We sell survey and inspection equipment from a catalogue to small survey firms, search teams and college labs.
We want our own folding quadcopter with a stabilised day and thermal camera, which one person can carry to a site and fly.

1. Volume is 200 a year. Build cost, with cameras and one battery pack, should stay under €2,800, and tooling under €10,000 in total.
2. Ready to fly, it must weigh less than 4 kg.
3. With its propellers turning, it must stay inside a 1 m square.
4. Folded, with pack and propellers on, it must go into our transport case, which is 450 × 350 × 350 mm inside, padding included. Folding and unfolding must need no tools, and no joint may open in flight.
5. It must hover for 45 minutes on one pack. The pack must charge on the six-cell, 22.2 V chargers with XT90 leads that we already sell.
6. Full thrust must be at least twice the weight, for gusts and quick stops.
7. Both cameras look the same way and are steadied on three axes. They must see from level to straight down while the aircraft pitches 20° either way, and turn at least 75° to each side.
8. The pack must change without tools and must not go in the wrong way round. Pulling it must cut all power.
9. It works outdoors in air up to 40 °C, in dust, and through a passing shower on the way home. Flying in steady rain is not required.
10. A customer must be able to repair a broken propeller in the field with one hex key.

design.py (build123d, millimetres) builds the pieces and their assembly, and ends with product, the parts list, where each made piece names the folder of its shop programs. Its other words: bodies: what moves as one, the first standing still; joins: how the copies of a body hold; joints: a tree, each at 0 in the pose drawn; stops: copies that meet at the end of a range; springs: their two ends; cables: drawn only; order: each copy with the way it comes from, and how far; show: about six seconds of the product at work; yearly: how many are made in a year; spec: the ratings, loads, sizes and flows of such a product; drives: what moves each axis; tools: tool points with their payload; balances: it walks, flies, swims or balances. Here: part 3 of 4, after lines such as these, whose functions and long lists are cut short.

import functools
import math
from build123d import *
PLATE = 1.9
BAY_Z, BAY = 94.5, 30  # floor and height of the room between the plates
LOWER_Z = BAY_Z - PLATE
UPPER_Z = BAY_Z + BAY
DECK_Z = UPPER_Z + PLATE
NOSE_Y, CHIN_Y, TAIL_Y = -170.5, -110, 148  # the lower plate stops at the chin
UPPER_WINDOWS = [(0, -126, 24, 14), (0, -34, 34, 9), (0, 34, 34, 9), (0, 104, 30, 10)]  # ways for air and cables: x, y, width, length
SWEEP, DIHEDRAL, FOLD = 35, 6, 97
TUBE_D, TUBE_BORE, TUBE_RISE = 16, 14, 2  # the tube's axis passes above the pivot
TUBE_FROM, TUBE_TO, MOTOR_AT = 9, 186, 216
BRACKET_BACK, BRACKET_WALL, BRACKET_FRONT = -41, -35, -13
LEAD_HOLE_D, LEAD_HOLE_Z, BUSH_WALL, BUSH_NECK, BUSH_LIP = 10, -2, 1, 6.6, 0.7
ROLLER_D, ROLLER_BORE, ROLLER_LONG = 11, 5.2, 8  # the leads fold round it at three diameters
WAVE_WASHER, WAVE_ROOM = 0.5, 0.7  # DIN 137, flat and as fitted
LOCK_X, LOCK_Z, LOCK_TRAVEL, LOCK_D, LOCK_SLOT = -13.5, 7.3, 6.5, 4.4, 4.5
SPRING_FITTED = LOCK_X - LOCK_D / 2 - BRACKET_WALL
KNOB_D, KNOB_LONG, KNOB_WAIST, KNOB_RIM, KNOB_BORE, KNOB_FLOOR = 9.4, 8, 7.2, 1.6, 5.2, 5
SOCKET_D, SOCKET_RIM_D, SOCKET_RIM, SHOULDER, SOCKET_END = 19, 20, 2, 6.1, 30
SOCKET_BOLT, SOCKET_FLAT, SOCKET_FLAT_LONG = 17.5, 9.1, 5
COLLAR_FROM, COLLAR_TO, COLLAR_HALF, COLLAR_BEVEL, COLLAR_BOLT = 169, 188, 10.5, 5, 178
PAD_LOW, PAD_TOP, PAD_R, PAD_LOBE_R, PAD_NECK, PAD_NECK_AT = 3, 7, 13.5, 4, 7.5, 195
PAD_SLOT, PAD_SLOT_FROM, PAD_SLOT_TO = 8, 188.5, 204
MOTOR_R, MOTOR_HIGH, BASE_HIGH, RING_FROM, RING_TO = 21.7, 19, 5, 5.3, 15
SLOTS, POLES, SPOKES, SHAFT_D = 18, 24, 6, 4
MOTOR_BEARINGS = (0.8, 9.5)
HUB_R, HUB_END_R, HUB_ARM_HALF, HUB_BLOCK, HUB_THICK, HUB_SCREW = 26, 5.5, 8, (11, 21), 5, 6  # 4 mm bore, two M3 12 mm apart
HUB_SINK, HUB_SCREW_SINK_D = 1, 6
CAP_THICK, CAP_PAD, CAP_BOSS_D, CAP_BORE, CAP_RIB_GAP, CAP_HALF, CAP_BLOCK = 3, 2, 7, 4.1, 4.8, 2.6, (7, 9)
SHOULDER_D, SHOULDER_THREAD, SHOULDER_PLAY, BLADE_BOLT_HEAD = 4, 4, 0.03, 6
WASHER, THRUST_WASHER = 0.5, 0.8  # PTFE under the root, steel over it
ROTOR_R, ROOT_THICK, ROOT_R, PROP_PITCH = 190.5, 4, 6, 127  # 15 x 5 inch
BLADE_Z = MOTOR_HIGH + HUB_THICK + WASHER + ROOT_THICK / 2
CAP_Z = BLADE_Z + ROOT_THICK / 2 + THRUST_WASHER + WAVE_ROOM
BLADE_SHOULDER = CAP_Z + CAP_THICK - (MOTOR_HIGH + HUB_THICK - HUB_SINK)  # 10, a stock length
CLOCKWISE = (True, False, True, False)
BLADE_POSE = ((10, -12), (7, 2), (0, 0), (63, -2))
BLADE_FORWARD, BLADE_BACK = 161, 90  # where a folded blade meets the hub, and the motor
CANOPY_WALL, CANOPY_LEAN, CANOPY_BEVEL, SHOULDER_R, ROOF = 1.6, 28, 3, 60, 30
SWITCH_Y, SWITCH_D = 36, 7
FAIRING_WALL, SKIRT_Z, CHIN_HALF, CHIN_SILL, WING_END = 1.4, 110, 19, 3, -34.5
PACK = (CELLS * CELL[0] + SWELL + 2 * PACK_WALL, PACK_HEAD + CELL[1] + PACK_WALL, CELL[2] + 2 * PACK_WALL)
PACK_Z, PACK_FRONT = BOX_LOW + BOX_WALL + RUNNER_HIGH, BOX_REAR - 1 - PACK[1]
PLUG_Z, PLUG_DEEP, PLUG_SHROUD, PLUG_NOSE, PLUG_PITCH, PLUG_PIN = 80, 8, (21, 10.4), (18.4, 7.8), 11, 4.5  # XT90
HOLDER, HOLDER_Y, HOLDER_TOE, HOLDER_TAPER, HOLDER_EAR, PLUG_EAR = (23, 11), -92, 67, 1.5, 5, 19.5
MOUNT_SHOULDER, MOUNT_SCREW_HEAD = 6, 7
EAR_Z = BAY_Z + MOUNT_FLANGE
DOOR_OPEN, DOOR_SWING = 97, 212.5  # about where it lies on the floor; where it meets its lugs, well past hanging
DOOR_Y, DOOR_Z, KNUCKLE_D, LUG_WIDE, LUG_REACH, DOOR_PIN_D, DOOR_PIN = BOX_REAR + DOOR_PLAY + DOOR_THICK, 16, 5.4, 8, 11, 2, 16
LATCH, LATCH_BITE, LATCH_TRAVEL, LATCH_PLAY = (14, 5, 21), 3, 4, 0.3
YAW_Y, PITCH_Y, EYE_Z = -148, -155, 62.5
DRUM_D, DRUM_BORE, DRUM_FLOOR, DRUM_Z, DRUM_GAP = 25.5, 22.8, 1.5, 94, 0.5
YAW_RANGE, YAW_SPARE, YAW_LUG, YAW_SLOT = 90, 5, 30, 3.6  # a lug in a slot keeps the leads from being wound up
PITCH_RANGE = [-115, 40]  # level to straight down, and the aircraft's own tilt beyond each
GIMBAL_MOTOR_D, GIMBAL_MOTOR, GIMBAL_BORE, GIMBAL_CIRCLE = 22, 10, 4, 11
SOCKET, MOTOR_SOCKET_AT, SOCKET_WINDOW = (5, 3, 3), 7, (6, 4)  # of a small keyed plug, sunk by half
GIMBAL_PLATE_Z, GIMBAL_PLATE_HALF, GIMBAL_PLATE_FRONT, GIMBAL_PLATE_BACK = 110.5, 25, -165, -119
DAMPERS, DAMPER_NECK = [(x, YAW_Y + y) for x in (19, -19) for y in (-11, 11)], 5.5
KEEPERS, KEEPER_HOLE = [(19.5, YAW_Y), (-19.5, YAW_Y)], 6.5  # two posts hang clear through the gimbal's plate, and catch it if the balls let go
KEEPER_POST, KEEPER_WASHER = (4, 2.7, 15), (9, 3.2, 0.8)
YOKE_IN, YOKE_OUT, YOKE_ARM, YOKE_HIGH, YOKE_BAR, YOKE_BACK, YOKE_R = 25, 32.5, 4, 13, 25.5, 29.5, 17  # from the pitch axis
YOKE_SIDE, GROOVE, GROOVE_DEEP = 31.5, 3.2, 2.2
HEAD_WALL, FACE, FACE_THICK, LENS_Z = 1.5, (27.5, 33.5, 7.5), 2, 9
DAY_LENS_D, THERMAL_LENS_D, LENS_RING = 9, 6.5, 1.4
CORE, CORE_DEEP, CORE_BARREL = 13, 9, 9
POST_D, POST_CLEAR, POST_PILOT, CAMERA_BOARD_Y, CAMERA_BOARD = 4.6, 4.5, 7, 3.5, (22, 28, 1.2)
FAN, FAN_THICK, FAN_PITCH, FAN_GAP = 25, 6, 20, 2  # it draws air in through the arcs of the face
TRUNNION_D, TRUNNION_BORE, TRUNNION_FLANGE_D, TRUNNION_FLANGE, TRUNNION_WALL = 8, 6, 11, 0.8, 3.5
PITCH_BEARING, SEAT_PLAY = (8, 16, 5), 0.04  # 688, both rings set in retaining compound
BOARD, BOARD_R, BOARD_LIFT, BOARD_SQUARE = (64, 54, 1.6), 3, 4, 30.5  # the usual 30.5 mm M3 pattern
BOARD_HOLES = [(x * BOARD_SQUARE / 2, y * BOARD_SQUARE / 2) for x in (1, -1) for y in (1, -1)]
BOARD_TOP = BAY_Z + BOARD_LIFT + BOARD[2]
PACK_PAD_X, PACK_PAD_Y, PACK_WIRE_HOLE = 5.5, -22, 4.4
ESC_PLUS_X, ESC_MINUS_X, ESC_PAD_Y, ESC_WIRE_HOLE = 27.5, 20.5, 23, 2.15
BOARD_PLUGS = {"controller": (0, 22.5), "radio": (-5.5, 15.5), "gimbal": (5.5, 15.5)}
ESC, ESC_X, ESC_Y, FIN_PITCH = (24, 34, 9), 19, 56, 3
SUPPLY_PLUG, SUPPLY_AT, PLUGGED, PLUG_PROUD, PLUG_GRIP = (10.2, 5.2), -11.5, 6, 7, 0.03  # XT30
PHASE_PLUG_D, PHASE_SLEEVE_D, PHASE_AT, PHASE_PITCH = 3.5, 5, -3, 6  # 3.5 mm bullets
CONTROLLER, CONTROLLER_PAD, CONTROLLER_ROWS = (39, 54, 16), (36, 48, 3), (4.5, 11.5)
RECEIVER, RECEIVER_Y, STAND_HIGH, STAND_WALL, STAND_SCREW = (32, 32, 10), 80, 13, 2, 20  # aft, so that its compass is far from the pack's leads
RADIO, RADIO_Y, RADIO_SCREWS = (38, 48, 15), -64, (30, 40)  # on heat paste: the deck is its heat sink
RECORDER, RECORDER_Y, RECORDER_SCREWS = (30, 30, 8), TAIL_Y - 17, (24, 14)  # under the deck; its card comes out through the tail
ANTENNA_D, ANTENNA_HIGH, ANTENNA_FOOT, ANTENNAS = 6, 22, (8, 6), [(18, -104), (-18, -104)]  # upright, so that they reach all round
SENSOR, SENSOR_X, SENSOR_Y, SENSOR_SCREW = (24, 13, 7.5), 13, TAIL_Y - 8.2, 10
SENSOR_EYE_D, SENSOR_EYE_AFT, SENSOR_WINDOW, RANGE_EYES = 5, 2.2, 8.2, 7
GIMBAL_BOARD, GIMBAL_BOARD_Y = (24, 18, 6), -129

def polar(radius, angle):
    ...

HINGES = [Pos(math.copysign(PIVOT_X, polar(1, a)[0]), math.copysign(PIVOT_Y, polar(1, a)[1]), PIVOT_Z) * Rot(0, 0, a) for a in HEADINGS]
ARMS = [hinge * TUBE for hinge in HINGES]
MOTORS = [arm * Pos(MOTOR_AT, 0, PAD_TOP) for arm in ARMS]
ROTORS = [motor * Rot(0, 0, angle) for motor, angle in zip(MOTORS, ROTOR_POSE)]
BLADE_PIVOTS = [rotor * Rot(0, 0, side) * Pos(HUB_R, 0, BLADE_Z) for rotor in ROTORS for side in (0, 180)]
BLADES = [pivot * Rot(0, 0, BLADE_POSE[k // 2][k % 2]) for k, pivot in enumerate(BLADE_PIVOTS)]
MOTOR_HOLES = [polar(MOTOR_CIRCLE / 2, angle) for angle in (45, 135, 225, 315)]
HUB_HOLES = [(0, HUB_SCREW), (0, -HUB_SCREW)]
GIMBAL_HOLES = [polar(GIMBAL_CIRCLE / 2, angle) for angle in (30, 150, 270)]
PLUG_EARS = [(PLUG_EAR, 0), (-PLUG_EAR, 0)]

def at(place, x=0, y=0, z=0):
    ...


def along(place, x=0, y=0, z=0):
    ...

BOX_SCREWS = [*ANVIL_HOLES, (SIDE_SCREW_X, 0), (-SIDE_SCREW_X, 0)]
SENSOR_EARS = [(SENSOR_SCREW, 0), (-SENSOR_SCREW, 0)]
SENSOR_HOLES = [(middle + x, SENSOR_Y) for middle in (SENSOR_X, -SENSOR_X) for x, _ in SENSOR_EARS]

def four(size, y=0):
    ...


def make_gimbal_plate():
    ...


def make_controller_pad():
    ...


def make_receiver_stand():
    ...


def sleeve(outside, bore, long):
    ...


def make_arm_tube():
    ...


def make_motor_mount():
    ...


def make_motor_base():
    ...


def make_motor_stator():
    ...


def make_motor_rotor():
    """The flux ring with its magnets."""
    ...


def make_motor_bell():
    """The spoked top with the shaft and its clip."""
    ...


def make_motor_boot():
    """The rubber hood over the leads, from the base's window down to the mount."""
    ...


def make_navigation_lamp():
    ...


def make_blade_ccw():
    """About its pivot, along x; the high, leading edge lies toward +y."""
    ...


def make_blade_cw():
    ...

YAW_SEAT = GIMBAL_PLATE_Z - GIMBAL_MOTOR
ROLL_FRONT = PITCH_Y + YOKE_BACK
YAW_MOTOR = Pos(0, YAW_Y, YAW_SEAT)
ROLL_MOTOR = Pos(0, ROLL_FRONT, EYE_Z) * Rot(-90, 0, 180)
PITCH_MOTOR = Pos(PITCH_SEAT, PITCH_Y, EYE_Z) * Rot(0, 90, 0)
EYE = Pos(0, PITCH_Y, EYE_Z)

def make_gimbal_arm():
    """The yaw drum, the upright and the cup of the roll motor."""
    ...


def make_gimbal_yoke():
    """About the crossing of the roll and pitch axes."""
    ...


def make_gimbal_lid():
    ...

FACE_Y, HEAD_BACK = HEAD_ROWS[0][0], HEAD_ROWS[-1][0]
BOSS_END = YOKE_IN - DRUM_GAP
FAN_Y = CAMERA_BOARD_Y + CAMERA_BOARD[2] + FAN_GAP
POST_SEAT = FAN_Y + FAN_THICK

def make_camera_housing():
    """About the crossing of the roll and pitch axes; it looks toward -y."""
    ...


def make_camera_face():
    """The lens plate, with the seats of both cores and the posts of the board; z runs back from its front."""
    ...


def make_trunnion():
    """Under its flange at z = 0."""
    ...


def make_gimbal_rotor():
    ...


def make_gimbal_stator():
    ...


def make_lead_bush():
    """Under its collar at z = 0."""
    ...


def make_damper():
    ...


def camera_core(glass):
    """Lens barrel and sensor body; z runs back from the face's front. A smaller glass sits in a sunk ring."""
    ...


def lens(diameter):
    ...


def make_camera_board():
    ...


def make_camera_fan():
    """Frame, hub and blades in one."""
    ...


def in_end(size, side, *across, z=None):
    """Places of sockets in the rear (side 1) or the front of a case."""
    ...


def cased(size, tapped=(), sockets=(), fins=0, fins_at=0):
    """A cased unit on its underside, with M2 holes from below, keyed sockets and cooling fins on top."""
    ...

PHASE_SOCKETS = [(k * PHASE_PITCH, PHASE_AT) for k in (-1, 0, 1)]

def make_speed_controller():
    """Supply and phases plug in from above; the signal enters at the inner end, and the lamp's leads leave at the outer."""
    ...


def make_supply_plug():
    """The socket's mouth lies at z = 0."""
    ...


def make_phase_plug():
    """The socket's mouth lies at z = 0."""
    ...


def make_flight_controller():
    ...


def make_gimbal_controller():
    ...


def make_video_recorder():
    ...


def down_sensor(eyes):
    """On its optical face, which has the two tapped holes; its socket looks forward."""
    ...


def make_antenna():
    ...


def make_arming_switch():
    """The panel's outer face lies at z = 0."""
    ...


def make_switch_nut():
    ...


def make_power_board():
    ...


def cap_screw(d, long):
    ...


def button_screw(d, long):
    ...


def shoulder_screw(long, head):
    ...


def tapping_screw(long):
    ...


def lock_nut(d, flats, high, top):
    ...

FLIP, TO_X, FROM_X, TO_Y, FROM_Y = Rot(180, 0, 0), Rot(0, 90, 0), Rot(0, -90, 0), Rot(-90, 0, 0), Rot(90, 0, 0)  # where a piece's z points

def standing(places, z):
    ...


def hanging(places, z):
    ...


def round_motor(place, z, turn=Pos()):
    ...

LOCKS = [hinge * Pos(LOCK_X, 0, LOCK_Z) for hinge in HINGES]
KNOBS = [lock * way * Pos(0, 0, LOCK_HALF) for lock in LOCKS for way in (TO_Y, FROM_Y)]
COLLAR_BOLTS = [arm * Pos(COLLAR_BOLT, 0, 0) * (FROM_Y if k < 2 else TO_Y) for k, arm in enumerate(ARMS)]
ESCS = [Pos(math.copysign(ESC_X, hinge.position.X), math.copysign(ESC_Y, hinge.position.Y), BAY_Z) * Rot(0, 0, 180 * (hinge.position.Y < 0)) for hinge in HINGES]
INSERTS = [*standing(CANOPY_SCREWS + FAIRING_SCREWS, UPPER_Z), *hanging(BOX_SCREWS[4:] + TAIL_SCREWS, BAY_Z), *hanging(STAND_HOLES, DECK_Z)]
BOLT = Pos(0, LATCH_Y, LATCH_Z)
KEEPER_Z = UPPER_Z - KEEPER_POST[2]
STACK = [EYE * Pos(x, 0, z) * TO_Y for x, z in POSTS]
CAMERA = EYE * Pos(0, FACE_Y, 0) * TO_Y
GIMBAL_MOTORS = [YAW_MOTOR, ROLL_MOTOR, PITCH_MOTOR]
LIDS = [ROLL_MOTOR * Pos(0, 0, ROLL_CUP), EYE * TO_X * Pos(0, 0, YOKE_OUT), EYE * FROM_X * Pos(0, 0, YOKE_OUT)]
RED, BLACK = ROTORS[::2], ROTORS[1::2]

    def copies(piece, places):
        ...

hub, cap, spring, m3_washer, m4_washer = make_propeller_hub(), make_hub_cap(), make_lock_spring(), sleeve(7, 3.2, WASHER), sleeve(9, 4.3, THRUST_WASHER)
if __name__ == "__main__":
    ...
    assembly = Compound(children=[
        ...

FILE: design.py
        *copies(cap_screw(2.5, 10), [knob * Pos(0, 0, KNOB_FLOOR) for knob in KNOBS]),  # Knob screw
        *copies(make_arm_tube(), ARMS),  # Arm tube
        *copies(cap_screw(2.5, 22), [arm * Pos(SOCKET_BOLT, 0, SOCKET_FLAT) for arm in ARMS]),  # Socket bolt
        *copies(cap_screw(2.5, 25), [bolt * Pos(0, 0, COLLAR_HALF) for bolt in COLLAR_BOLTS]),  # Collar bolt
        *copies(lock_nut(2.5, 5, 2, 2.75), [arm * Pos(SOCKET_BOLT, 0, -SOCKET_FLAT) * FLIP for arm in ARMS] + [bolt * Pos(0, 0, -COLLAR_HALF) * FLIP for bolt in COLLAR_BOLTS]),  # Tube nut
        *copies(make_motor_mount(), ARMS),  # Motor mount
        *copies(cap_screw(3, 8), [motor * place for motor in MOTORS for place in hanging(MOTOR_HOLES, PAD_LOW - PAD_TOP)]),  # Motor screw
        *copies(make_navigation_lamp(), [motor * Pos(0, 0, PAD_LOW - PAD_TOP) * FLIP for motor in MOTORS]),  # Navigation lamp
        *copies(make_motor_base(), MOTORS),  # Motor base
        *copies(make_motor_stator(), MOTORS),  # Motor stator
        *copies(make_motor_boot(), MOTORS),  # Motor boot
        *copies(sleeve(9, 5.7, 4), [motor * Pos(0, 0, z) for motor in MOTORS for z in MOTOR_BEARINGS]),  # Motor bearing outer ring
        *copies(sleeve(5.6, SHAFT_D, 4), [rotor * Pos(0, 0, z) for rotor in ROTORS for z in MOTOR_BEARINGS]),  # Motor bearing inner ring
        *copies(make_motor_rotor(), ROTORS),  # Motor rotor
        *copies(make_motor_bell(), ROTORS),  # Motor bell
        *copies(hub, [rotor * Pos(0, 0, MOTOR_HIGH) for rotor in RED]),  # Propeller hub CW
        *copies(hub, [rotor * Pos(0, 0, MOTOR_HIGH) for rotor in BLACK]),  # Propeller hub CCW
        *copies(button_screw(3, 8), [rotor * place for rotor in ROTORS for place in standing(HUB_HOLES, MOTOR_HIGH + HUB_THICK - HUB_SINK)]),  # Hub screw
        *copies(cap, [rotor * Pos(0, 0, CAP_Z) for rotor in RED]),  # Hub cap CW
        *copies(cap, [rotor * Pos(0, 0, CAP_Z) for rotor in BLACK]),  # Hub cap CCW
        *copies(make_blade_cw(), [blade for k, blade in enumerate(BLADES) if CLOCKWISE[k // 2]]),  # Propeller blade CW

        *copies(make_blade_ccw(), [blade for k, blade in enumerate(BLADES) if not CLOCKWISE[k // 2]]),  # Propeller blade CCW
        *copies(sleeve(9, CAP_BORE, WASHER), [pivot * Pos(0, 0, -ROOT_THICK / 2 - WASHER) for pivot in BLADE_PIVOTS]),  # Friction washer
        *copies(m4_washer, [pivot * Pos(0, 0, ROOT_THICK / 2) for pivot in BLADE_PIVOTS]),  # Thrust washer
        *copies(sleeve(9, 4.3, WAVE_WASHER), [pivot * Pos(0, 0, ROOT_THICK / 2 + THRUST_WASHER) for pivot in BLADE_PIVOTS]),  # Blade wave washer
        *copies(shoulder_screw(BLADE_SHOULDER, BLADE_BOLT_HEAD), [pivot * Pos(0, 0, CAP_Z + CAP_THICK - BLADE_Z) for pivot in BLADE_PIVOTS]),  # Pivot bolt
        Pos(0, 0, GIMBAL_PLATE_Z) * make_gimbal_plate(),  # Gimbal plate-1
        *copies(make_damper(), standing(DAMPERS, (GIMBAL_PLATE_Z + PLATE + UPPER_Z) / 2)),  # Damping ball
        *copies(button_screw(2.5, 25), hanging(KEEPERS, KEEPER_Z - KEEPER_WASHER[2])),  # Keeper screw
        *copies(sleeve(*KEEPER_POST), standing(KEEPERS, KEEPER_Z)),  # Keeper post
        *copies(sleeve(*KEEPER_WASHER), hanging(KEEPERS, KEEPER_Z)),  # Keeper washer
        *copies(lock_nut(2.5, 5, 2, 2.75), standing(KEEPERS, DECK_Z)),  # Keeper nut
        Pos(0, YAW_Y, GIMBAL_PLATE_Z + PLATE) * make_lead_bush(),  # Lead bush-1
        Pos(0, GIMBAL_BOARD_Y, GIMBAL_PLATE_Z + PLATE) * make_gimbal_controller(),  # Gimbal controller-1
        *copies(make_gimbal_stator(), GIMBAL_MOTORS),  # Gimbal motor stator
        *copies(make_gimbal_rotor(), GIMBAL_MOTORS),  # Gimbal motor rotor
        *copies(cap_screw(2, 4), [place for motor in GIMBAL_MOTORS for place in round_motor(motor, -DRUM_FLOOR, FLIP)]),  # Gimbal rotor screw
        *copies(cap_screw(2, 4), [place for motor, wall in zip(GIMBAL_MOTORS, (PLATE, DRUM_FLOOR, DRUM_FLOOR)) for place in round_motor(motor, GIMBAL_MOTOR + wall)]),  # Gimbal stator screw
        Pos() * make_gimbal_arm(),  # Gimbal arm-1
        EYE * make_gimbal_yoke(),  # Gimbal yoke-1
        *copies(make_gimbal_lid(), LIDS),  # Gimbal lid
        EYE * Pos(-YOKE_IN - TRUNNION_WALL, 0, 0) * TO_X * make_trunnion(),  # Trunnion-1
        EYE * Pos(-BOSS_END, 0, 0) * TO_X * sleeve(10.6, PITCH_BEARING[0], PITCH_BEARING[2]),  # Pitch bearing inner ring-1
        EYE * Pos(-BOSS_END, 0, 0) * TO_X * sleeve(PITCH_BEARING[1], 10.7, PITCH_BEARING[2]),  # Pitch bearing outer ring-1
        EYE * make_camera_housing(),  # Camera housing-1
        CAMERA * make_camera_face(),  # Camera face-1
        CAMERA * Pos(0, -LENS_Z, 0) * camera_core(DAY_LENS_D),  # Day camera-1
        CAMERA * Pos(0, -LENS_Z, 0) * lens(DAY_LENS_D),  # Day lens-1
        CAMERA * Pos(0, LENS_Z, 0) * camera_core(THERMAL_LENS_D),  # Thermal camera-1
        CAMERA * Pos(0, LENS_Z, 0) * lens(THERMAL_LENS_D),  # Thermal lens-1
        EYE * Pos(0, CAMERA_BOARD_Y, 0) * TO_Y * make_camera_board(),  # Camera board-1
        *copies(sleeve(4, 2.2, FAN_GAP), [post * Pos(0, 0, FAN_Y - FAN_GAP) for post in STACK]),  # Fan spacer
        EYE * Pos(0, FAN_Y, 0) * TO_Y * make_camera_fan(),  # Camera fan-1
        *copies(tapping_screw(16), [post * Pos(0, 0, POST_SEAT + DRUM_FLOOR) for post in STACK]),  # Camera screw
        Pos(0, 0, BAY_Z + BOARD_LIFT) * make_power_board(),  # Power board-1
        *copies(sleeve(6, 3.2, BOARD_LIFT), standing(BOARD_HOLES, BAY_Z)),  # Board spacer
        *copies(button_screw(3, 16), hanging(BOARD_HOLES, LOWER_Z)),  # Board screw
        *copies(lock_nut(3, 5.5, 2.4, 4), standing(BOARD_HOLES, BOARD_TOP)),  # Board nut
        *copies(make_speed_controller(), ESCS),  # Speed controller
        *copies(make_supply_plug(), [esc * Pos(0, SUPPLY_AT, ESC[2]) for esc in ESCS]),  # Supply plug
        *copies(make_phase_plug(), [esc * place for esc in ESCS for place in standing(PHASE_SOCKETS, ESC[2])]),  # Phase plug
        Pos(0, 0, DECK_Z) * make_controller_pad(),  # Controller pad-1
        Pos(0, 0, DECK_Z + CONTROLLER_PAD[2]) * make_flight_controller(),  # Flight controller-1
        Pos(0, RECEIVER_Y, DECK_Z) * make_receiver_stand(),  # Receiver stand-1
        Pos(0, RECEIVER_Y, DECK_Z + STAND_HIGH) * cased(RECEIVER, sockets=in_end(RECEIVER, -1, 7)),  # Satellite receiver-1
        Pos(0, RADIO_Y, DECK_Z) * cased(RADIO, four(RADIO_SCREWS), in_end(RADIO, 1, -10.5, 0, 10.5) + in_end(RADIO, -1, -7, 0, 7), fins=11),  # Radio-1
        Pos(0, RECORDER_Y, UPPER_Z) * Rot(0, 180, 0) * make_video_recorder(),  # Video recorder-1
        Pos(SENSOR_X, SENSOR_Y, BAY_Z) * down_sensor([0]),  # Optical flow sensor-1
        Pos(-SENSOR_X, SENSOR_Y, BAY_Z) * down_sensor([-RANGE_EYES / 2, RANGE_EYES / 2]),  # Range sensor-1
        *copies(cap_screw(2, 6), hanging(four(RADIO_SCREWS, RADIO_Y) + ANTENNAS, UPPER_Z) + standing(four(RECORDER_SCREWS, RECORDER_Y), DECK_Z) + hanging(SENSOR_HOLES, LOWER_Z)),  # Module screw
        *copies(make_antenna(), standing(ANTENNAS, DECK_Z)),  # Antenna
        Pos(0, SWITCH_Y, DECK_Z + ROOF) * make_arming_switch(),  # Arming switch-1
        Pos(0, SWITCH_Y, DECK_Z + ROOF) * make_switch_nut(),  # Switch nut-1
    ])


# ================================================================ the product
def named(piece, *numbers):
    """Names of copies, counted from 0."""
    return [f"{piece}-{number + 1}" for number in numbers]


def share(piece, k, count):
    """The k-th set of so many copies."""
    return named(piece, *range(k * count, (k + 1) * count))


def one(*pieces, k=0):
    return [f"{piece}-{k + 1}" for piece in pieces]


def handed(piece, k):
    return f"{piece} {'CW' if CLOCKWISE[k] else 'CCW'}"


def made(material, finish, folder):
    return {"folder": folder, "material": material, "finish": finish}


def unit(name, finish, grams, material="aluminium", **more):
    return {"bought": name, "finish": finish, "material": material, "grams": grams, **more}


def locked(screw):
    """The rotors shake everything, so a machine screw without a lock nut is bought with a nylon patch; liquid thread lock would crack the ABS."""
    return f"{screw} with nylon patch"


def shoulder_unit(long, head):
    return unit(f"shoulder screw 4 x {long:.0f}, M3, low head of {head} mm, stainless, with nylon patch", "stainless steel", 1.6, "stainless steel",
                threads=[{"male": True, "d": 3, "pitch": 0.5, "from": [0, 0, -long], "to": [0, 0, -long - SHOULDER_THREAD]}])


def tapped(d, pitch, places, start, end):
    return [{"male": False, "d": d, "pitch": pitch, "from": [x, y, start], "to": [x, y, end]} for x, y in places]


CORNERS = ("front left", "front right", "rear right", "rear left")
GREY, DARK, CARBON = "#c9cacf paint", "#2a2a2d plastic", "#1b1b1d plastic"
BLACK_ANODISED, RED_ANODISED = "#1d1d20 anodised", "#c22630 anodised"
MOTOR = "brushless outrunner motor 4008, 380 KV, 6S, 400 W, sensorless"
GIMBAL_MOTOR_NAME = "brushless gimbal motor 1804, 12 V, hollow shaft, with bearings, magnetic encoder and built-in serial-bus driver"
DAY, THERMAL = "day camera module 2K, 5 V 1 W", "thermal camera module 256 x 192, 5 V 0.5 W"

PIECES = {
    "Lower plate": made("aluminium 6061-T6", BLACK_ANODISED, "lower_plate"),
    "Upper plate": made("aluminium 6061-T6", BLACK_ANODISED, "upper_plate"),
    "Gimbal plate": made("aluminium 6061-T6", BLACK_ANODISED, "gimbal_plate"),
    "Canopy": made("PA12", GREY, "canopy"),
    "Nose fairing": made("PA12", GREY, "nose_fairing"),
    "Side fairing": made("PA12", GREY, "side_fairing"),
    "Tail fairing": made("PA12", GREY, "tail_fairing"),
    "Battery box": made("ABS", DARK, "battery_box"),
    "Battery door": made("PA12", DARK, "battery_door"),
    "Door latch": made("PA12", DARK, "door_latch"),
    "Door pad": made("foam", "black foam", "door_pad"),
    "Controller pad": made("foam", "black foam", "controller_pad"),
    "Receiver stand": made("PA12", DARK, "receiver_stand"),
    "Hinge bracket": made("aluminium 6061-T6", BLACK_ANODISED, "hinge_bracket"),
    "Hinge socket": made("aluminium 6061-T6", BLACK_ANODISED, "hinge_socket"),
    "Pivot pin": made("alloy steel 42CrMo4", "brass", "pivot_pin"),  # brass plated
    "Lock pin": made("stainless steel 303", "stainless steel", "lock_pin"),
    "Lock knob": made("aluminium 6061-T6", RED_ANODISED, "lock_knob"),
    "Lock spring": made("stainless steel 304", "stainless steel", "lock_spring"),
    "Latch spring": made("stainless steel 304", "stainless steel", "lock_spring"),
    "Motor mount": made("aluminium 6061-T6", "aluminium", "motor_mount"),
    "Propeller hub CW": made("aluminium 7075-T6", RED_ANODISED, "propeller_hub"),
    "Propeller hub CCW": made("aluminium 7075-T6", BLACK_ANODISED, "propeller_hub"),
    "Hub cap CW": made("aluminium 7075-T6", RED_ANODISED, "hub_cap"),
    "Hub cap CCW": made("aluminium 7075-T6", BLACK_ANODISED, "hub_cap"),
    "Propeller blade CW": made("PA6-GF30", "#4a494e plastic", "blade_cw"),
    "Propeller blade CCW": made("PA6-GF30", "#4a494e plastic", "blade_ccw"),
    "Gimbal arm": made("PA12", DARK, "gimbal_arm"),
    "Gimbal yoke": made("PA12", DARK, "gimbal_yoke"),
    "Gimbal lid": made("PA12", DARK, "gimbal_lid"),
    "Camera housing": made("PA12", DARK, "camera_housing"),
    "Camera face": made("PA12", "#1c1b22 plastic", "camera_face"),
    "Trunnion": made("aluminium 6061-T6", "aluminium", "trunnion"),
    "Power board": made("FR4", "green", "power_board"),
    "Arm tube": unit("woven carbon fibre tube 16 x 14 x 177, cross-drilled", CARBON, 13, "carbon fibre"),
    "Motor base": unit(MOTOR, "aluminium", 8, threads=tapped(3, 0.5, MOTOR_HOLES, 0, 4.5)),
    "Motor stator": unit(MOTOR, "copper", 50, "copper"),
    "Motor boot": unit(MOTOR, "black rubber", 0.2, "silicone"),
    "Motor rotor": unit(MOTOR, "#151517 paint", 21, "steel"),
    "Motor bell": unit(MOTOR, "aluminium", 8, threads=tapped(3, 0.5, HUB_HOLES, MOTOR_HIGH, 14.6)),
    "Motor bearing outer ring": unit(MOTOR, "steel", 0.7, "steel"),
    "Motor bearing inner ring": unit(MOTOR, "steel", 0.3, "steel"),
    "Navigation lamp": unit("LED navigation lamp 5 V 0.3 W, self-adhesive", "#9fe0b8 plastic", 1, "PC"),
    "Speed controller": unit("brushless speed controller 40 A, 6S, with XT30 and bullet sockets and 5 V lamp output", "black plastic", 26),
    "Supply plug": unit("XT30 plug, 15 A, 30 A peak", "#e0b422 plastic", 1.5, "PA6"),
    "Phase plug": unit("3.5 mm bullet plug in its sleeve, 40 A", "black plastic", 0.8, "brass"),
    "Flight controller": unit("flight controller with inertial sensors and barometer, 5 V 2.5 W", "#3a3d44 paint", 42),
    "Satellite receiver": unit("GNSS receiver with patch antenna and compass, 5 V 0.5 W", "#d9d2bd plastic", 24, "ABS"),
    "Radio": unit("mesh video and telemetry radio, 12 V 5 W", "aluminium", 62, threads=tapped(2, 0.4, four(RADIO_SCREWS), 0, 5)),
    "Antenna": unit("upright stub antenna 2.4 GHz with coaxial lead", "black plastic", 2, "ABS", threads=tapped(2, 0.4, [(0, 0)], 0, 5)),
    "Video recorder": unit("video recorder 64 GB with card slot, 12 V 1.5 W", "black plastic", 16, threads=tapped(2, 0.4, four(RECORDER_SCREWS), 0, 5)),
    "Optical flow sensor": unit("optical flow sensor, 42 degree field, 5 V 0.2 W", "black plastic", 4, "ABS", threads=tapped(2, 0.4, SENSOR_EARS, 0, 5)),
    "Range sensor": unit("time-of-flight ground distance sensor, 27 degree field, 5 V 0.3 W", "black plastic", 4, "ABS", threads=tapped(2, 0.4, SENSOR_EARS, 0, 5)),
    "Arming switch": unit("push switch M7 with lamp, 5 V 0.1 A", "white plastic", 3, "PA6", threads=[{"male": True, "d": 7, "pitch": 0.75, "from": [0, 0, -CANOPY_WALL], "to": [0, 0, 3.5]}]),
    "Switch nut": unit("sealing dome nut M7 x 0.75", "black plastic", 0.5, "PA6", threads=tapped(7, 0.75, [(0, 0)], 0, 3.5)),
    "Battery": unit("hard-cased lithium polymer battery 6S 22.2 V 12 Ah (266 Wh) with protection board, thermistor, seven-way balance socket, pull loop and XT90-S anti-spark plug", "#2f4f8f plastic", 1500, "lithium polymer"),
    "Battery socket": unit("male XT90 connector potted in a holder with two tapped ears, 45 A, 90 A peak", "#e0b422 plastic", 16, "PA6", threads=tapped(3, 0.5, PLUG_EARS, 0, HOLDER_EAR)),
    "Socket mount": unit("silicone grommet for an 8 mm hole, bore 4, neck 2", "black rubber", 0.4, "silicone"),
    "Gimbal motor stator": unit(GIMBAL_MOTOR_NAME, "black paint", 10, threads=tapped(2, 0.4, GIMBAL_HOLES, GIMBAL_MOTOR, GIMBAL_MOTOR - 3.2)),
    "Gimbal motor rotor": unit(GIMBAL_MOTOR_NAME, "black paint", 7, threads=tapped(2, 0.4, GIMBAL_HOLES, 0, 2.8)),
    "Gimbal controller": unit("three-axis gimbal controller for serial-bus motors, 12 V 0.5 W", "black plastic", 7),
    "Damping ball": unit("silicone damping ball 10 x 12", "black rubber", 1, "silicone"),
    "Day camera": unit(DAY, "black plastic", 6),
    "Day lens": unit(DAY, "#18223c paint", 0.3, "glass"),
    "Thermal camera": unit(THERMAL, "black plastic", 5),
    "Thermal lens": unit(THERMAL, "chrome", 0.3, "glass"),
    "Camera board": unit("camera processor board with gyroscope, 12 V 1.5 W", "green", 4, "FR4"),
    "Camera fan": unit("fan 25 x 25 x 6, 5 V 0.4 W", "black plastic", 4, "PBT"),
    "Fan spacer": unit("nylon spacer 4 x 2.2 x 2", "white plastic", 0.02, "PA6"),
    "Pitch bearing inner ring": {"bought": "BEARING 688"},
    "Pitch bearing outer ring": {"bought": "BEARING 688"},
    "Standoff": unit("hexagonal aluminium standoff M3 x 30", BLACK_ANODISED, 1.8, threads=[*tapped(3, 0.5, [(0, 0)], 0, 8), *tapped(3, 0.5, [(0, 0)], BAY, BAY - 8)]),
    "Grommet": unit("EPDM grommet for a 10 mm hole, bore 8, neck 6.6", "black rubber", 0.3, "rubber EPDM"),
    "Board spacer": unit("nylon spacer 6 x 3.2 x 4", "white plastic", 0.1, "PA6"),
    "Friction washer": unit("PTFE washer 4.1 x 9 x 0.5", "black plastic", 0.05, "PTFE"),
    "Lead roller": unit("nylon spacer 11 x 5.2 x 8", "black plastic", 0.7, "PA6"),
    "Lead bush": unit("nylon shoulder bush for a 5 mm hole, bore 4", "black plastic", 0.03, "PA6"),
    "Keeper post": unit("aluminium spacer 4 x 2.7 x 15", BLACK_ANODISED, 0.3),
    "Keeper washer": unit("large washer ISO 7093 M3, 9 x 3.2 x 0.8, black stainless", "blackened steel", 0.35, "stainless steel"),
    "Pivot bolt": shoulder_unit(BLADE_SHOULDER, BLADE_BOLT_HEAD),
    "Socket screw": shoulder_unit(MOUNT_SHOULDER, MOUNT_SCREW_HEAD),
    "Blade wave washer": {"bought": "DIN137 M4", "finish": "stainless steel"},
    "Arm wave washer": {"bought": "DIN137 M5", "finish": "stainless steel"},
    "Thrust washer": {"bought": "ISO7089 M4", "finish": "stainless steel"},
    "Socket washer": {"bought": "ISO7089 M4"},
    "Pivot washer": {"bought": "ISO7089 M3", "finish": "stainless steel"},
    "Insert": {"bought": "INSERT M3x5"},
    "Door pin": {"bought": "ISO2338 2x16"},
    "Latch pin": {"bought": "ISO2338 2x6"},
    "Lock guide": {"bought": "ISO2338 2.5x30"},
    "Frame screw": {"bought": locked("ISO7380 M3x6")},
    "Pivot screw": {"bought": locked("ISO7380 M3x6"), "finish": "stainless steel"},
    "Canopy screw": {"bought": locked("ISO7380 M3x8"), "finish": "blackened steel"},
    "Hub screw": {"bought": locked("ISO7380 M3x8"), "finish": "stainless steel"},
    "Hinge screw": {"bought": locked("ISO7380 M2.5x6")},
    "Box screw": {"bought": locked("ISO4762 M3x12"), "finish": "blackened steel"},
    "Board screw": {"bought": "ISO7380 M3x16"},  # low heads, under which the pack slides
    "Motor screw": {"bought": locked("ISO4762 M3x8"), "finish": "stainless steel"},
    "Knob screw": {"bought": locked("ISO4762 M2.5x10"), "finish": "blackened steel"},
    "Socket bolt": {"bought": "ISO4762 M2.5x22", "finish": "blackened steel"},
    "Collar bolt": {"bought": "ISO4762 M2.5x25", "finish": "blackened steel"},
    "Keeper screw": {"bought": "ISO7380 M2.5x25", "finish": "blackened steel"},
    "Gimbal rotor screw": {"bought": locked("ISO4762 M2x4"), "finish": "blackened steel"},
    "Gimbal stator screw": {"bought": locked("ISO4762 M2x4"), "finish": "blackened steel"},
    "Module screw": {"bought": locked("ISO4762 M2x6")},
    "Camera screw": {"bought": "TAPPING 2.2x16", "finish": "blackened steel"},
    "Tube nut": {"bought": "ISO10511 M2.5", "finish": "stainless steel"},
    "Keeper nut": {"bought": "ISO10511 M2.5", "finish": "stainless steel"},
    "Board nut": {"bought": "ISO10511 M3"},
}

INSERT_HOSTS = (["Nose fairing-1"] * 2 + named("Side fairing", 0, 1) + ["Tail fairing-1"] * 2 + ["Nose fairing-1"] * 2 + named("Side fairing", 0, 1) * 3
                + ["Tail fairing-1"] * 2 + ["Receiver stand-1"] * 2)

BODIES = {
    "frame": ["Lower plate-1"],
    "yaw": one("Gimbal arm", "Gimbal motor rotor", "Gimbal lid") + named("Gimbal motor stator", 1) + share("Gimbal rotor screw", 0, 3) + share("Gimbal stator screw", 1, 3),
    "roll": one("Gimbal yoke", "Trunnion", "Pitch bearing inner ring") + named("Gimbal motor rotor", 1) + named("Gimbal motor stator", 2) + named("Gimbal lid", 1, 2)
    + share("Gimbal rotor screw", 1, 3) + share("Gimbal stator screw", 2, 3),
    "head": one("Camera housing", "Camera face", "Day camera", "Day lens", "Thermal camera", "Thermal lens", "Camera board", "Camera fan", "Pitch bearing outer ring")
    + named("Gimbal motor rotor", 2) + share("Gimbal rotor screw", 2, 3) + share("Fan spacer", 0, 4) + share("Camera screw", 0, 4),
    "door": one("Battery door", "Latch spring") + share("Door pad", 0, 2),
    "latch": one("Door latch", "Latch pin"),
    "battery": ["Battery-1"],
}
JOINS = [
    *[[insert, host, "press"] for insert, host in zip(share("Insert", 0, len(INSERTS)), INSERT_HOSTS)],  # knurled and melted in
    *[[pin, "Battery box-1", "glue"] for pin in share("Door pin", 0, 2)], ["Latch pin-1", "Door latch-1", "glue"],
    *[[mount, "Lower plate-1", "snap"] for mount in share("Socket mount", 0, 2)],
    *[[ball, plate, "snap"] for ball in share("Damping ball", 0, 4) for plate in one("Upper plate", "Gimbal plate")],
    *[[lid, cup, "glue"] for lid, cup in zip(share("Gimbal lid", 0, 3), one("Gimbal arm", "Gimbal yoke", "Gimbal yoke"))],  # a bead of silicone, which peels for service
    *[[camera, "Camera face-1", "glue"] for camera in one("Day camera", "Thermal camera")],
    ["Lead bush-1", "Gimbal plate-1", "glue"],
    ["Trunnion-1", "Gimbal yoke-1", "glue"], ["Pitch bearing inner ring-1", "Trunnion-1", "glue"], ["Pitch bearing outer ring-1", "Camera housing-1", "glue"],
    # These, and the lamps, stick on double-sided tape
    *[[controller, "Lower plate-1", "glue"] for controller in share("Speed controller", 0, 4)],
    ["Controller pad-1", "Upper plate-1", "glue"], ["Flight controller-1", "Controller pad-1", "glue"], ["Satellite receiver-1", "Receiver stand-1", "glue"],
    ["Gimbal controller-1", "Gimbal plate-1", "glue"], *[[pad, "Battery door-1", "glue"] for pad in share("Door pad", 0, 2)],
]
JOINTS = [
    {"name": "yaw", "type": "hinge", "on": "frame", "moves": "yaw", "at": at(YAW_MOTOR), "axis": [0, 0, 1], "range": [-YAW_RANGE, YAW_RANGE]},
    {"name": "roll", "type": "hinge", "on": "yaw", "moves": "roll", "at": at(ROLL_MOTOR), "axis": [0, 1, 0], "range": [-45, 45]},
    {"name": "pitch", "type": "hinge", "on": "roll", "moves": "head", "at": at(EYE), "axis": [-1, 0, 0], "range": PITCH_RANGE},
    {"name": "door", "type": "hinge", "on": "frame", "moves": "door", "at": [0, DOOR_Y, DOOR_Z], "axis": [-1, 0, 0], "range": [0, DOOR_SWING],
     "after": {"latch": LATCH_TRAVEL}, "lifted": True, "holds_by": ["Door latch-1", "Lower plate-1"]},
    {"name": "latch", "type": "slide", "on": "door", "moves": "latch", "at": at(BOLT), "axis": [0, 0, -1], "range": [0, LATCH_TRAVEL]},
    {"name": "battery", "type": "slide", "on": "frame", "moves": "battery", "at": [0, PACK_FRONT, PACK_Z + PACK[2] / 2], "axis": [0, 1, 0], "range": [0, PACK[1]],
     "after": {"latch": LATCH_TRAVEL, "door": DOOR_OPEN}, "comes_out": True},
]
STOPS = [
    {"joint": "door", "at": DOOR_SWING, "between": ["Battery door-1", "Battery box-1"]},
    *[{"joint": "latch", "at": end, "between": ["Latch pin-1", "Battery door-1"]} for end in (0, LATCH_TRAVEL)],
    {"joint": "battery", "at": 0, "between": ["Battery-1", "Battery box-1"]},
]
DRIVES = [{"joint": joint, "by": one("Gimbal motor stator", "Gimbal motor rotor", k=k), "rated": 0.03, "peak": 0.06, "speed": 100} for k, joint in enumerate(("yaw", "roll", "pitch"))]
SPRINGS = [{"copy": "Latch spring-1", "from": ["door", at(BOLT, z=-SPRING_FITTED)], "to": ["latch", at(BOLT)]}]
for k, corner in enumerate(CORNERS):
    arm, lock, rotor = f"{corner} arm", f"{corner} lock", f"{corner} rotor"
    hub, cap = one(handed("Propeller hub", k), handed("Hub cap", k), k=k // 2)
    BODIES[arm] = (one("Hinge socket", "Arm tube", "Socket bolt", "Collar bolt", "Motor mount", "Navigation lamp", "Motor base", "Motor stator", "Motor boot", k=k)
                   + named("Tube nut", k, k + 4) + share("Motor screw", k, 4) + share("Motor bearing outer ring", k, 2))
    BODIES[lock] = one("Lock pin", "Lock guide", k=k) + share("Lock knob", k, 2) + share("Knob screw", k, 2)
    BODIES[rotor] = (one("Motor rotor", "Motor bell", k=k) + [hub, cap] + share("Motor bearing inner ring", k, 2) + share("Hub screw", k, 2)
                     + [copy for piece in ("Friction washer", "Thrust washer", "Blade wave washer", "Pivot bolt") for copy in share(piece, k, 2)])
    JOINS += [[*one("Lock guide", "Lock pin", k=k), "press"], [*one("Grommet", "Hinge bracket", k=k), "snap"], [*one("Navigation lamp", "Motor mount", k=k), "glue"],
              [*one("Pivot pin", "Hinge bracket", k=k), "press"], *[[*one("Arm tube", seat, k=k), "glue"] for seat in ("Hinge socket", "Motor mount")],  # epoxy, cured on a jig
              *[[plug, f"Speed controller-{k + 1}", "press"] for plug in one("Supply plug", k=k) + share("Phase plug", k, 3)]]  # sprung contacts
    JOINTS += [
        # With the arm folded, the lock goes on past 0 to the end of its slot
        {"name": lock, "type": "slide", "on": "frame", "moves": lock, "at": at(LOCKS[k]), "axis": along(HINGES[k], -1), "range": [0, LOCK_TRAVEL]},
        {"name": arm, "type": "hinge", "on": "frame", "moves": arm, "at": at(HINGES[k]), "axis": along(HINGES[k], 0, 1), "range": [0, FOLD],
         "after": {lock: LOCK_TRAVEL}, "lifted": True, "holds_by": one("Lock pin", "Hinge socket", k=k)},
        {"name": rotor, "type": "hinge", "on": arm, "moves": rotor, "at": at(MOTORS[k]), "axis": along(MOTORS[k], 0, 0, 1)},
    ]
    STOPS += [{"joint": lock, "at": 0, "between": one("Lock pin", "Hinge socket", k=k)}, {"joint": lock, "at": LOCK_TRAVEL, "between": one("Lock pin", "Hinge bracket", k=k)},
              *[{"joint": arm, "at": end, "between": one("Hinge socket", "Hinge bracket", k=k)} for end in (0, FOLD)]]
    SPRINGS.append({"copy": f"Lock spring-{k + 1}", "from": ["frame", at(HINGES[k], BRACKET_WALL, 0, LOCK_Z)], "to": [lock, at(LOCKS[k], -LOCK_D / 2)]})
    DRIVES.append({"joint": rotor, "by": one("Motor stator", "Motor rotor", k=k), "rated": 0.3, "peak": 0.45, "speed": 6 * 7000})
    for side, copy in enumerate(share(handed("Propeller blade", k), k // 2, 2)):
        blade, pivot = f"{corner} blade {side + 1}", BLADE_PIVOTS[2 * k + side]
        way = -1 if CLOCKWISE[k] else 1
        ends = {hub: way * BLADE_FORWARD - BLADE_POSE[k][side], f"Motor bell-{k + 1}": -way * BLADE_BACK - BLADE_POSE[k][side]}
        BODIES[blade] = [copy]
        JOINTS.append({"name": blade, "type": "hinge", "on": rotor, "moves": blade, "at": at(pivot), "axis": along(pivot, 0, 0, 1),
                       "range": sorted(ends.values()), "holds_by": [f"Thrust washer-{2 * k + side + 1}", copy]})
        STOPS += [{"joint": blade, "at": end, "between": [copy, stop]} for stop, end in ends.items()]


# ---------------------------------------------------------------- cables
# Rails: pack 22.2 V (25.2 V full), 16 A in a hover and 72 A in bursts of full thrust, through the XT90 socket and two 10 AWG leads, tied together, to the power board and its shunt.
#   22.2 V, 18 A each at most: power board to four 40 A speed controllers (16 AWG, XT30); each drives its motor by three 18 AWG phases (bullets) and its lamp by two 5 V leads.
#   5 V, 1.5 A, fused: power board to the flight controller, with the voltage and current signals; the controller feeds and reads the receiver, both ground sensors
#   and the arming switch, and commands the speed controllers. Disarming, or loss of its signal, stops all four motors; pulling the pack isolates everything.
#   12 V, 1 A, from a fused converter of its own, which no fault in the gimbal reaches: power board to the radio, 0.55 A with the recorder that it feeds and sends the video.
#   12 V, 3 A, from a second fused converter, and behind a fast 2 A fuse that guards the flexing leads: power board to the gimbal controller, 1.25 A at most.
#   Each gimbal motor has its driver and encoder inside, and takes one four-core lead: 12 V at 0.3 A, ground and a serial pair. The camera board takes one such lead and
#   one of two video pairs, which the gimbal controller passes on to the radio; it feeds both cameras and the fan at 5 V. There are no brakes.
# Phases, 22.2 V leads and the leads of lamps and fan are single wires; each arm's five run in a braided sleeve from the bay to the collar. Each other cable is a bundle
# of cores with a keyed plug, or a coaxial lead. The gimbal's leads are threaded with bare contacts, then get their plugs' housings and a bed of silicone in the grooves
ABOVE, BELOW, AFT, AHEAD, LEFT, RIGHT = [0, 0, 1], [0, 0, -1], [0, 1, 0], [0, -1, 0], [1, 0, 0], [-1, 0, 0]


def cable(d, colour, *stations):
    """Stations are (body, point) or (body, point, direction); without one, the cable heads from the last point to the next."""
    points = [Vector(*station[1]) for station in stations]
    heading = lambda k: list(((points[min(k + 1, len(points) - 1)] - points[k]).normalized() if k < len(points) - 1 else Vector())
                             + ((points[k] - points[k - 1]).normalized() if k else Vector()))
    return {"d": d, "finish": f"{colour} rubber",
            "through": [[body, list(point), list(Vector(*(way[0] if way else heading(k))).normalized())] for k, (body, point, *way) in enumerate(stations)]}


def fixed(d, colour, *stations):
    """A cable on the frame: (x, y, z) or (x, y, z, direction)."""
    return cable(d, colour, *[("frame", station[:3], *station[3:]) for station in stations])


CONTROLLER_Z, CONTROLLER_UPPER_Z = (DECK_Z + CONTROLLER_PAD[2] + row for row in CONTROLLER_ROWS)
CONTROLLER_END, WINDOW_Y = CONTROLLER[1] / 2, UPPER_WINDOWS[2][1]
RADIO_Z, RADIO_FRONT, RADIO_REAR = DECK_Z + RADIO[2] / 2, RADIO_Y - RADIO[1] / 2, RADIO_Y + RADIO[1] / 2
ESC_Z, ESC_PLUG_Z, BOARD_PLUG_Z, GIMBAL_BOARD_Z = BAY_Z + ESC[2] / 2, BAY_Z + ESC[2] + PLUG_PROUD, BOARD_TOP + 4.5, GIMBAL_PLATE_Z + PLATE + GIMBAL_BOARD[2] / 2
GIMBAL_BOARD_FRONT, GIMBAL_BOARD_REAR = GIMBAL_BOARD_Y - GIMBAL_BOARD[1] / 2, GIMBAL_BOARD_Y + GIMBAL_BOARD[1] / 2
PHASE_D, LAMP_LEAD_D, PACK_LEAD_D, UNDER_DECK = 2.2, 0.9, 5.5, UPPER_Z - 3.2

def arm_cables(k):
    arm, hinge, tube = f"{CORNERS[k]} arm", HINGES[k], ARMS[k]
    x, y = math.copysign(1, hinge.position.X), math.copysign(1, hinge.position.Y)
    out, on, over = along(hinge, 1), along(tube, 1), (ROLLER_D + PHASE_D) / 2

    def lead(d, colour, start, w, lift, bolt, *end):
        """Through the grommet, under the lock pin, over the roller, and beside the socket's bolt into the tube."""
        return cable(d, colour, *[("frame", *station) for station in start],
                     *[("frame", at(hinge, place, w, LEAD_HOLE_Z + lift), out) for place in (BRACKET_BACK - 2, BRACKET_WALL + 3)],
                     ("frame", at(hinge, LOCK_X, w, 2.3 + lift), along(hinge, 1, 0, 0.4)), ("frame", at(hinge, -2, w, over - 0.3 + lift), along(hinge, 1, 0, 0.3)),
                     (arm, at(tube, SHOULDER, w, over - TUBE_RISE - 0.8 + lift), along(tube, 1, 0, -0.1)), (arm, at(tube, SOCKET_BOLT + 2, *bolt), on), *end)

    def phase(w, bolt):
        plug = x * ESC_X - y * w / PHASE_D * PHASE_PITCH
        loop = [((plug, y * (ESC_Y + PHASE_AT), ESC_PLUG_Z), ABOVE), ((plug - x * 3, y * (ESC_Y + 6), UNDER_DECK - 1), [-x / 3, y, 0]),  # a loop gives what folding takes
                ((plug - x * 5, y * (ESC_Y + 18), UNDER_DECK - 5), [x / 3, y, -0.7])]
        return lead(PHASE_D, "black", loop, w, 0, bolt, (arm, at(tube, 3 * SOCKET_END, w, 3.5 if w else 0.5), on), *[(arm, at(tube, place, w, 3.5), on) for place in (COLLAR_BOLT - 20, TUBE_TO)],
                    (arm, at(tube, PAD_SLOT_FROM + 3.2, w, PAD_TOP - 0.5), along(tube, 1, 0, 1.4)), (arm, at(tube, MOTOR_AT - MOTOR_R + 0.7, w, PAD_TOP + 3), along(tube, 1, 0, 0.7)))

    def lamp(colour, w, bolt):
        loop = [((x * ESC_X - y * w, y * (ESC_Y + ESC[1] / 2), ESC_Z), [0, y, 0]), ((x * (ESC_X - 2) - y * w, y * (ESC_Y + 28), ESC_Z + 7), ABOVE),
                ((x * (ESC_X + 5) - y * w, y * (ESC_Y + 22), ESC_Z + 14), [x, -y / 2, 0])]
        return lead(LAMP_LEAD_D, colour, loop, w, 1.1, bolt, (arm, at(tube, 2 * SOCKET_END, 5 * w, 3), on), (arm, at(tube, 3 * SOCKET_END, 5 * w, -1), on),
                    *[(arm, at(tube, place, w, -3.3), on) for place in (COLLAR_BOLT - 20, COLLAR_TO)], (arm, at(tube, MOTOR_AT - 5.4, w, PAD_LOW - 0.7), on))

    supply = [fixed(3, colour, (x * pad, y * ESC_PAD_Y, BOARD_TOP, ABOVE), (x * pad, y * ESC_PAD_Y, ESC_PLUG_Z, ABOVE),
                    (x * (pad + ESC_X + pin) / 2, y * (ESC_PAD_Y + ESC_Y + SUPPLY_AT) / 2, UNDER_DECK), (x * (ESC_X + pin), y * (ESC_Y + SUPPLY_AT), ESC_PLUG_Z, BELOW))
              for colour, pad, pin in (("red", ESC_PLUS_X, 2.5), ("black", ESC_MINUS_X, -2.5))]
    signal = fixed(1.4, "white", (x * ESC_X, y * (ESC_Y - ESC[1] / 2), ESC_Z, [0, -y, 0]), (x * 16, y * (WINDOW_Y - 1), ESC_Z + 8, ABOVE), *to_controller(x * 14, y))
    return [phase(-PHASE_D, (-3.7, 2)), phase(0, (3.7, -0.3)), phase(PHASE_D, (3.7, 2.4)), lamp("red", -PHASE_D / 2, (-3, 4.3)), lamp("black", PHASE_D / 2, (2.9, 4.5)), *supply, signal]


def to_controller(x, side):
    """Up through a window of the deck, into the flight controller's lower row."""
    return (x, side * (WINDOW_Y - 0.5), DECK_Z + 1, ABOVE), (x, side * CONTROLLER_END, CONTROLLER_Z, [0, -side, 0])


def to_radio(x):
    """From astern, under the deck, and up into the radio."""
    return (x, 7 - WINDOW_Y, UNDER_DECK, AHEAD), (x, -WINDOW_Y, DECK_Z + 1, ABOVE), (x, RADIO_REAR, RADIO_Z, AHEAD)


def through_chin(x):
    """Forward along the bay, over the socket's ear and clear of its leads, and out to the gimbal controller."""
    aside = math.copysign(HOLDER[0] / 2, x)
    return (aside, HOLDER_Y, SKIRT_Z - 5, AHEAD), (aside * 0.8, CHIN_Y, SKIRT_Z - 1.8, [-x / 40, -1, 0.7]), (x, GIMBAL_BOARD_REAR, GIMBAL_BOARD_Z, AHEAD)


def pack_lead(colour, side):
    x, bend, top = side * PACK_LEAD_D / 2, 17, EAR_Z + HOLDER_EAR
    return fixed(PACK_LEAD_D, colour, (side * PLUG_PITCH / 2, HOLDER_Y, top, ABOVE), (x, HOLDER_Y + bend, top + bend, AFT),
                 (x, PACK_PAD_Y - bend, top + bend, AFT), (side * PACK_PAD_X, PACK_PAD_Y, BOARD_TOP, BELOW))


GIMBAL_LEAD, LEAD_PITCH = 1.1, 1.15  # four cores of 32 AWG in FEP, which bear their fuse's current
CUP_WAY = ROLL_FRONT + GIMBAL_MOTOR + DRUM_FLOOR + LEAD_PITCH / 2


def gimbal_lead(side, layer, *end):
    """From the controller, in a slack loop to the yaw motor's bore, and down the arm's groove, where four leads lie in two columns and two layers."""
    x, out = side * LEAD_PITCH / 2, layer * LEAD_PITCH
    way = [(-135, 95.9 + out), (-127 + out, 90.4 + out / 2), (-120 + out, 79.6 + out / 2), (CUP_WAY - 0.7 + out, EYE_Z + 12.5)]
    return cable(GIMBAL_LEAD, ("black", "red")[layer], ("frame", (side * 6, GIMBAL_BOARD_FRONT, GIMBAL_BOARD_Z + 0.6 - out), AHEAD),
                 ("frame", (side * 3.2, YAW_Y + 2.6 + out / 2, GIMBAL_BOARD_Z + 2.3 - out), [-side * 0.9, -1, 0]), ("frame", (x, YAW_Y - LEAD_PITCH / 2 + out, GIMBAL_PLATE_Z + PLATE), BELOW),
                 ("yaw", (x, YAW_Y - LEAD_PITCH / 2 + out, YAW_SEAT + 2), BELOW), ("yaw", (x, YAW_Y + 4, 97.6 + out), [0, 1, -0.15]), *[("yaw", (x, y, z)) for y, z in way], *end)


def lead_height(layer):
    return EYE_Z + 0.25 - LEAD_PITCH * layer


def yoke_lead(side, layer, *end):
    """On through the roll motor and round the yoke."""
    x, z = side * LEAD_PITCH / 2, lead_height(layer)
    run, back = YOKE_SIDE - YOKE_ARM + GROOVE_DEEP / 2, PITCH_Y + YOKE_BAR + GROOVE_DEEP / 2
    bend = YOKE_R - YOKE_ARM + GROOVE_DEEP / 2
    return gimbal_lead(side, layer, ("yaw", (x, CUP_WAY + layer * LEAD_PITCH, EYE_Z + 3.7), BELOW), ("yaw", (x, CUP_WAY - 3.4, z), AHEAD), ("roll", (x, ROLL_FRONT + 0.5, z), AHEAD),
                       ("roll", (side * 4, back, z), [side, 0, 0]), ("roll", (side * (run - bend), back, z), [side, 0, 0]),
                       ("roll", (side * (run - bend + polar(bend, 45)[0]), back - bend + polar(bend, 45)[1], z), [side, -1, 0]), ("roll", (side * run, back - bend, z), AHEAD), *end)


def camera_lead(layer):
    z = lead_height(layer)
    return yoke_lead(-1, layer, ("roll", (-YOKE_OUT + 2, PITCH_Y + 5, z), AHEAD), ("roll", (-YOKE_IN - 1, PITCH_Y, z), LEFT),
                     ("head", (-9 - CAMERA_BOARD_Y, PITCH_Y, z), LEFT), ("head", (-9, PITCH_Y + CAMERA_BOARD_Y, z), AFT))


CABLES = [
    *[line for k in range(4) for line in arm_cables(k)],
    pack_lead("red", 1), pack_lead("black", -1),
    fixed(1.8, "black", (*BOARD_PLUGS["controller"], BOARD_PLUG_Z, ABOVE), *to_controller(0, 1)),
    fixed(1.8, "red", (*BOARD_PLUGS["radio"], BOARD_PLUG_Z, ABOVE), (-10.5, 0, UNDER_DECK, AHEAD), *to_radio(-10.5)),
    fixed(1.8, "red", (*BOARD_PLUGS["gimbal"], BOARD_PLUG_Z, ABOVE), (9, 4, 116, AHEAD), (8, -50, 110, AHEAD), *through_chin(7)),
    fixed(1.4, "yellow", (-7, -CONTROLLER_END, CONTROLLER_Z, AHEAD), (-7, 0.5 - WINDOW_Y, DECK_Z + 1, BELOW), (-8, -44, UNDER_DECK - 1, AHEAD), (-8, -72, 109, AHEAD), *through_chin(-7)),
    fixed(1.4, "black", (0, GIMBAL_BOARD_Y, GIMBAL_BOARD_Z + GIMBAL_BOARD[2] / 2, ABOVE), (0, GIMBAL_BOARD_Y, DECK_Z, ABOVE), (0, GIMBAL_BOARD_Y + 10, RADIO_Z, AFT), (0, RADIO_FRONT, RADIO_Z, AFT)),
    fixed(1.8, "black", (0, RECORDER_Y - RECORDER[1] / 2, UPPER_Z - RECORDER[2] / 2, AHEAD), (3.5, WINDOW_Y, UNDER_DECK, AHEAD), *to_radio(10.5)),
    fixed(1.8, "black", (7, RECEIVER_Y - RECEIVER[1] / 2, DECK_Z + STAND_HIGH + RECEIVER[2] / 2, AHEAD), (7, CONTROLLER_END, CONTROLLER_UPPER_Z, AHEAD)),
    fixed(1.4, "black", (0, RADIO_REAR, RADIO_Z, AFT), (0, -CONTROLLER_END, CONTROLLER_Z, AFT)),
    # The switch's lead lies in a loop, so that the canopy lifts far enough to unplug it
    fixed(1.2, "white", (0, SWITCH_Y, DECK_Z + ROOF - 12, BELOW), (8, 42, DECK_Z + 9, LEFT), (22, 50, DECK_Z + 6, AFT), (10, 59, DECK_Z + 6, RIGHT), (-14, 59, DECK_Z + 6, RIGHT),
          (-23, 50, DECK_Z + 8, AHEAD), (-7, CONTROLLER_END, CONTROLLER_UPPER_Z, AHEAD)),
    *[fixed(1.2, "black", (side * 7, RADIO_FRONT, RADIO_Z, AHEAD), (x - side * ANTENNA_FOOT[0] / 2, y, DECK_Z + ANTENNA_FOOT[1] / 2, [side, 0, 0])) for side, (x, y) in zip((1, -1), ANTENNAS)],
    *[fixed(1.4, "black", (side * SENSOR_X, SENSOR_Y - SENSOR[1] / 2, BAY_Z + SENSOR[2] / 2, AHEAD), (side * 4, 105, 108, AHEAD), (side * 3, 50, 116, AHEAD), *to_controller(side * 7, 1))
      for side in (1, -1)],
    fixed(GIMBAL_LEAD, "black", (0, GIMBAL_BOARD_FRONT, GIMBAL_BOARD_Z, AHEAD), *[(0, YAW_Y + MOTOR_SOCKET_AT - 0.7, GIMBAL_PLATE_Z + z, BELOW) for z in (1, -1)]),
    gimbal_lead(1, 0, ("yaw", (LEAD_PITCH / 2, CUP_WAY + 0.1, EYE_Z + 9.6), BELOW), ("yaw", at(ROLL_MOTOR, 0, MOTOR_SOCKET_AT - 0.7, GIMBAL_MOTOR - 1.2), AHEAD)),
    yoke_lead(1, 1, ("roll", at(PITCH_MOTOR, 0, MOTOR_SOCKET_AT, GIMBAL_MOTOR - 1), RIGHT)),
    camera_lead(0), camera_lead(1),
    *[cable(0.8, colour, ("head", at(CAMERA, x, y, CORE_BARREL + CORE_DEEP), AFT), ("head", at(CAMERA, x, y, CAMERA_BOARD_Y - FACE_Y), AFT))
      for y in (LENS_Z, -LENS_Z) for x, colour in ((5.8, "red"), (-5.8, "black"))],
    *[cable(0.6, colour, ("head", at(EYE, x, FAN_Y - FAN_GAP, FAN / 2 - 0.4), AFT), ("head", at(EYE, x, FAN_Y, FAN / 2 - 0.4), AFT)) for x, colour in ((0.5, "red"), (-0.5, "black"))],
]


# ---------------------------------------------------------------- order of assembly
def put(copies, way=None, travel=40):
    return {"put": [copies] if isinstance(copies, str) else copies, **({"from": way, "travel": travel} if way else {})}


def group(name, *steps):
    return {"group": name, "steps": list(steps)}


def with_inserts(host):
    """A printed piece, with its inserts melted in."""
    own = [(f"Insert-{k + 1}", place) for k, (place, owner) in enumerate(zip(INSERTS, INSERT_HOSTS)) if owner == host]
    return [put(host), *[put(insert, along(place, 0, 0, 1), 30) for insert, place in own]]


def fairing_steps(host):
    return [group(host.lower(), *with_inserts(host)), put(f"@{host.lower()}", ABOVE)]


def arm_steps(k):
    hinge, tube, copy = HINGES[k], ARMS[k], lambda piece: f"{piece}-{k + 1}"
    sides, up, down, bolt = (along(hinge, 0, 1), along(hinge, 0, -1)), along(tube, 0, 0, 1), along(tube, 0, 0, -1), COLLAR_BOLTS[k]
    return group(
        f"arm {k + 1}", put(copy("Hinge bracket")), put(copy("Grommet"), along(hinge, -1)), put(copy("Lock pin"), sides[0]), put(copy("Lock spring"), ABOVE), put(copy("Lock guide"), along(hinge, -1)),
        *[put(f"{piece}-{2 * k + side + 1}", way) for side, way in enumerate(sides) for piece in ("Lock knob", "Knob screw")],
        put(copy("Hinge socket"), along(tube, 1)), put(copy("Lead roller"), up), put(copy("Arm wave washer"), up),
        put(copy("Pivot pin"), sides[1]), put(copy("Pivot washer"), sides[0]), put(copy("Pivot screw"), sides[0]),
        put(copy("Arm tube"), along(tube, 1)), put(copy("Socket bolt"), up), put(copy("Tube nut"), down),
        put(copy("Motor mount"), along(tube, 1)), put(copy("Collar bolt"), along(bolt, 0, 0, 1)), put(f"Tube nut-{k + 5}", along(bolt, 0, 0, -1)),
        put(one("Motor base", "Motor stator", "Motor boot", "Motor rotor", "Motor bell", k=k) + share("Motor bearing outer ring", k, 2) + share("Motor bearing inner ring", k, 2), up),
        put(share("Motor screw", k, 4), down), put(copy("Navigation lamp"), down))


def propeller_steps(k):
    hub, cap = (one(handed(piece, k), k=k // 2) for piece in ("Propeller hub", "Hub cap"))
    stack = (hub, share("Hub screw", k, 2), share("Friction washer", k, 2), share(handed("Propeller blade", k), k // 2, 2),
             share("Thrust washer", k, 2), share("Blade wave washer", k, 2), cap, share("Pivot bolt", k, 2))
    return [put(copies, along(MOTORS[k], 0, 0, 1)) for copies in stack]


def keeper_steps(k):
    screw, washer, post, nut = one("Keeper screw", "Keeper washer", "Keeper post", "Keeper nut", k=k)
    return [group(f"keeper {k + 1}", put(screw), put(washer, ABOVE), put(post, ABOVE)),
            {"put": [f"@keeper {k + 1}"], "path": [[0, 0, -24.5], [3 * KEEPERS[k][0], 0, 0]]}, put(nut, ABOVE)]


def gimbal_motor(k):
    return one("Gimbal motor stator", "Gimbal motor rotor", k=k)


ORDER = [
    put("Lower plate-1"),
    *[step for k in range(4) for step in (arm_steps(k), put(f"@arm {k + 1}", ABOVE), put(share("Hinge screw", k, 4), BELOW))],
    put(share("Standoff", 0, 8), ABOVE), put(share("Frame screw", 0, 8), BELOW),
    # All leads are soldered to the board on the bench, with the battery's socket on two of them; board and socket come down together, and are screwed from the open underside
    put(share("Socket mount", 0, 2), ABOVE), put(share("Board spacer", 0, 4), ABOVE), put(one("Power board", "Battery socket"), ABOVE, 70),
    put(share("Board screw", 0, 4), BELOW), put(share("Board nut", 0, 4), ABOVE), put(share("Socket washer", 0, 2), BELOW), put(share("Socket screw", 0, 2), BELOW),
    put(share("Speed controller", 0, 4), ABOVE), put(share("Supply plug", 0, 4), ABOVE), put(share("Phase plug", 0, 12), ABOVE),
    put(one("Optical flow sensor", "Range sensor"), ABOVE), put(named("Module screw", *range(10, 14)), BELOW),
    *fairing_steps("Side fairing-1"), *fairing_steps("Side fairing-2"), *fairing_steps("Tail fairing-1"), put(named("Frame screw", 24, 25), BELOW),
    # The box slides up round the socket's toe, and comes off again by its own six screws
    put("Battery box-1", BELOW, 110), put(share("Box screw", 0, len(BOX_SCREWS)), BELOW, 100),
    *fairing_steps("Nose fairing-1"),
    group("stand", *with_inserts("Receiver stand-1"), put("Satellite receiver-1", ABOVE)),
    group("deck", put("Upper plate-1"), put(["Radio-1", *share("Antenna", 0, 2)], ABOVE), put(share("Module screw", 0, 6), BELOW),
          put("Video recorder-1", BELOW), put(named("Module screw", *range(6, 10)), ABOVE), put("@stand", ABOVE), put(named("Frame screw", 22, 23), BELOW),
          put("Controller pad-1", ABOVE), put("Flight controller-1", ABOVE)),
    put("@deck", ABOVE), put(share("Hinge screw", 1, 16), ABOVE), put(named("Frame screw", *range(8, 22)), ABOVE),
    group("lenses", put("Camera face-1"), put(one("Day camera", "Day lens"), AFT), put(one("Thermal camera", "Thermal lens"), AFT)),
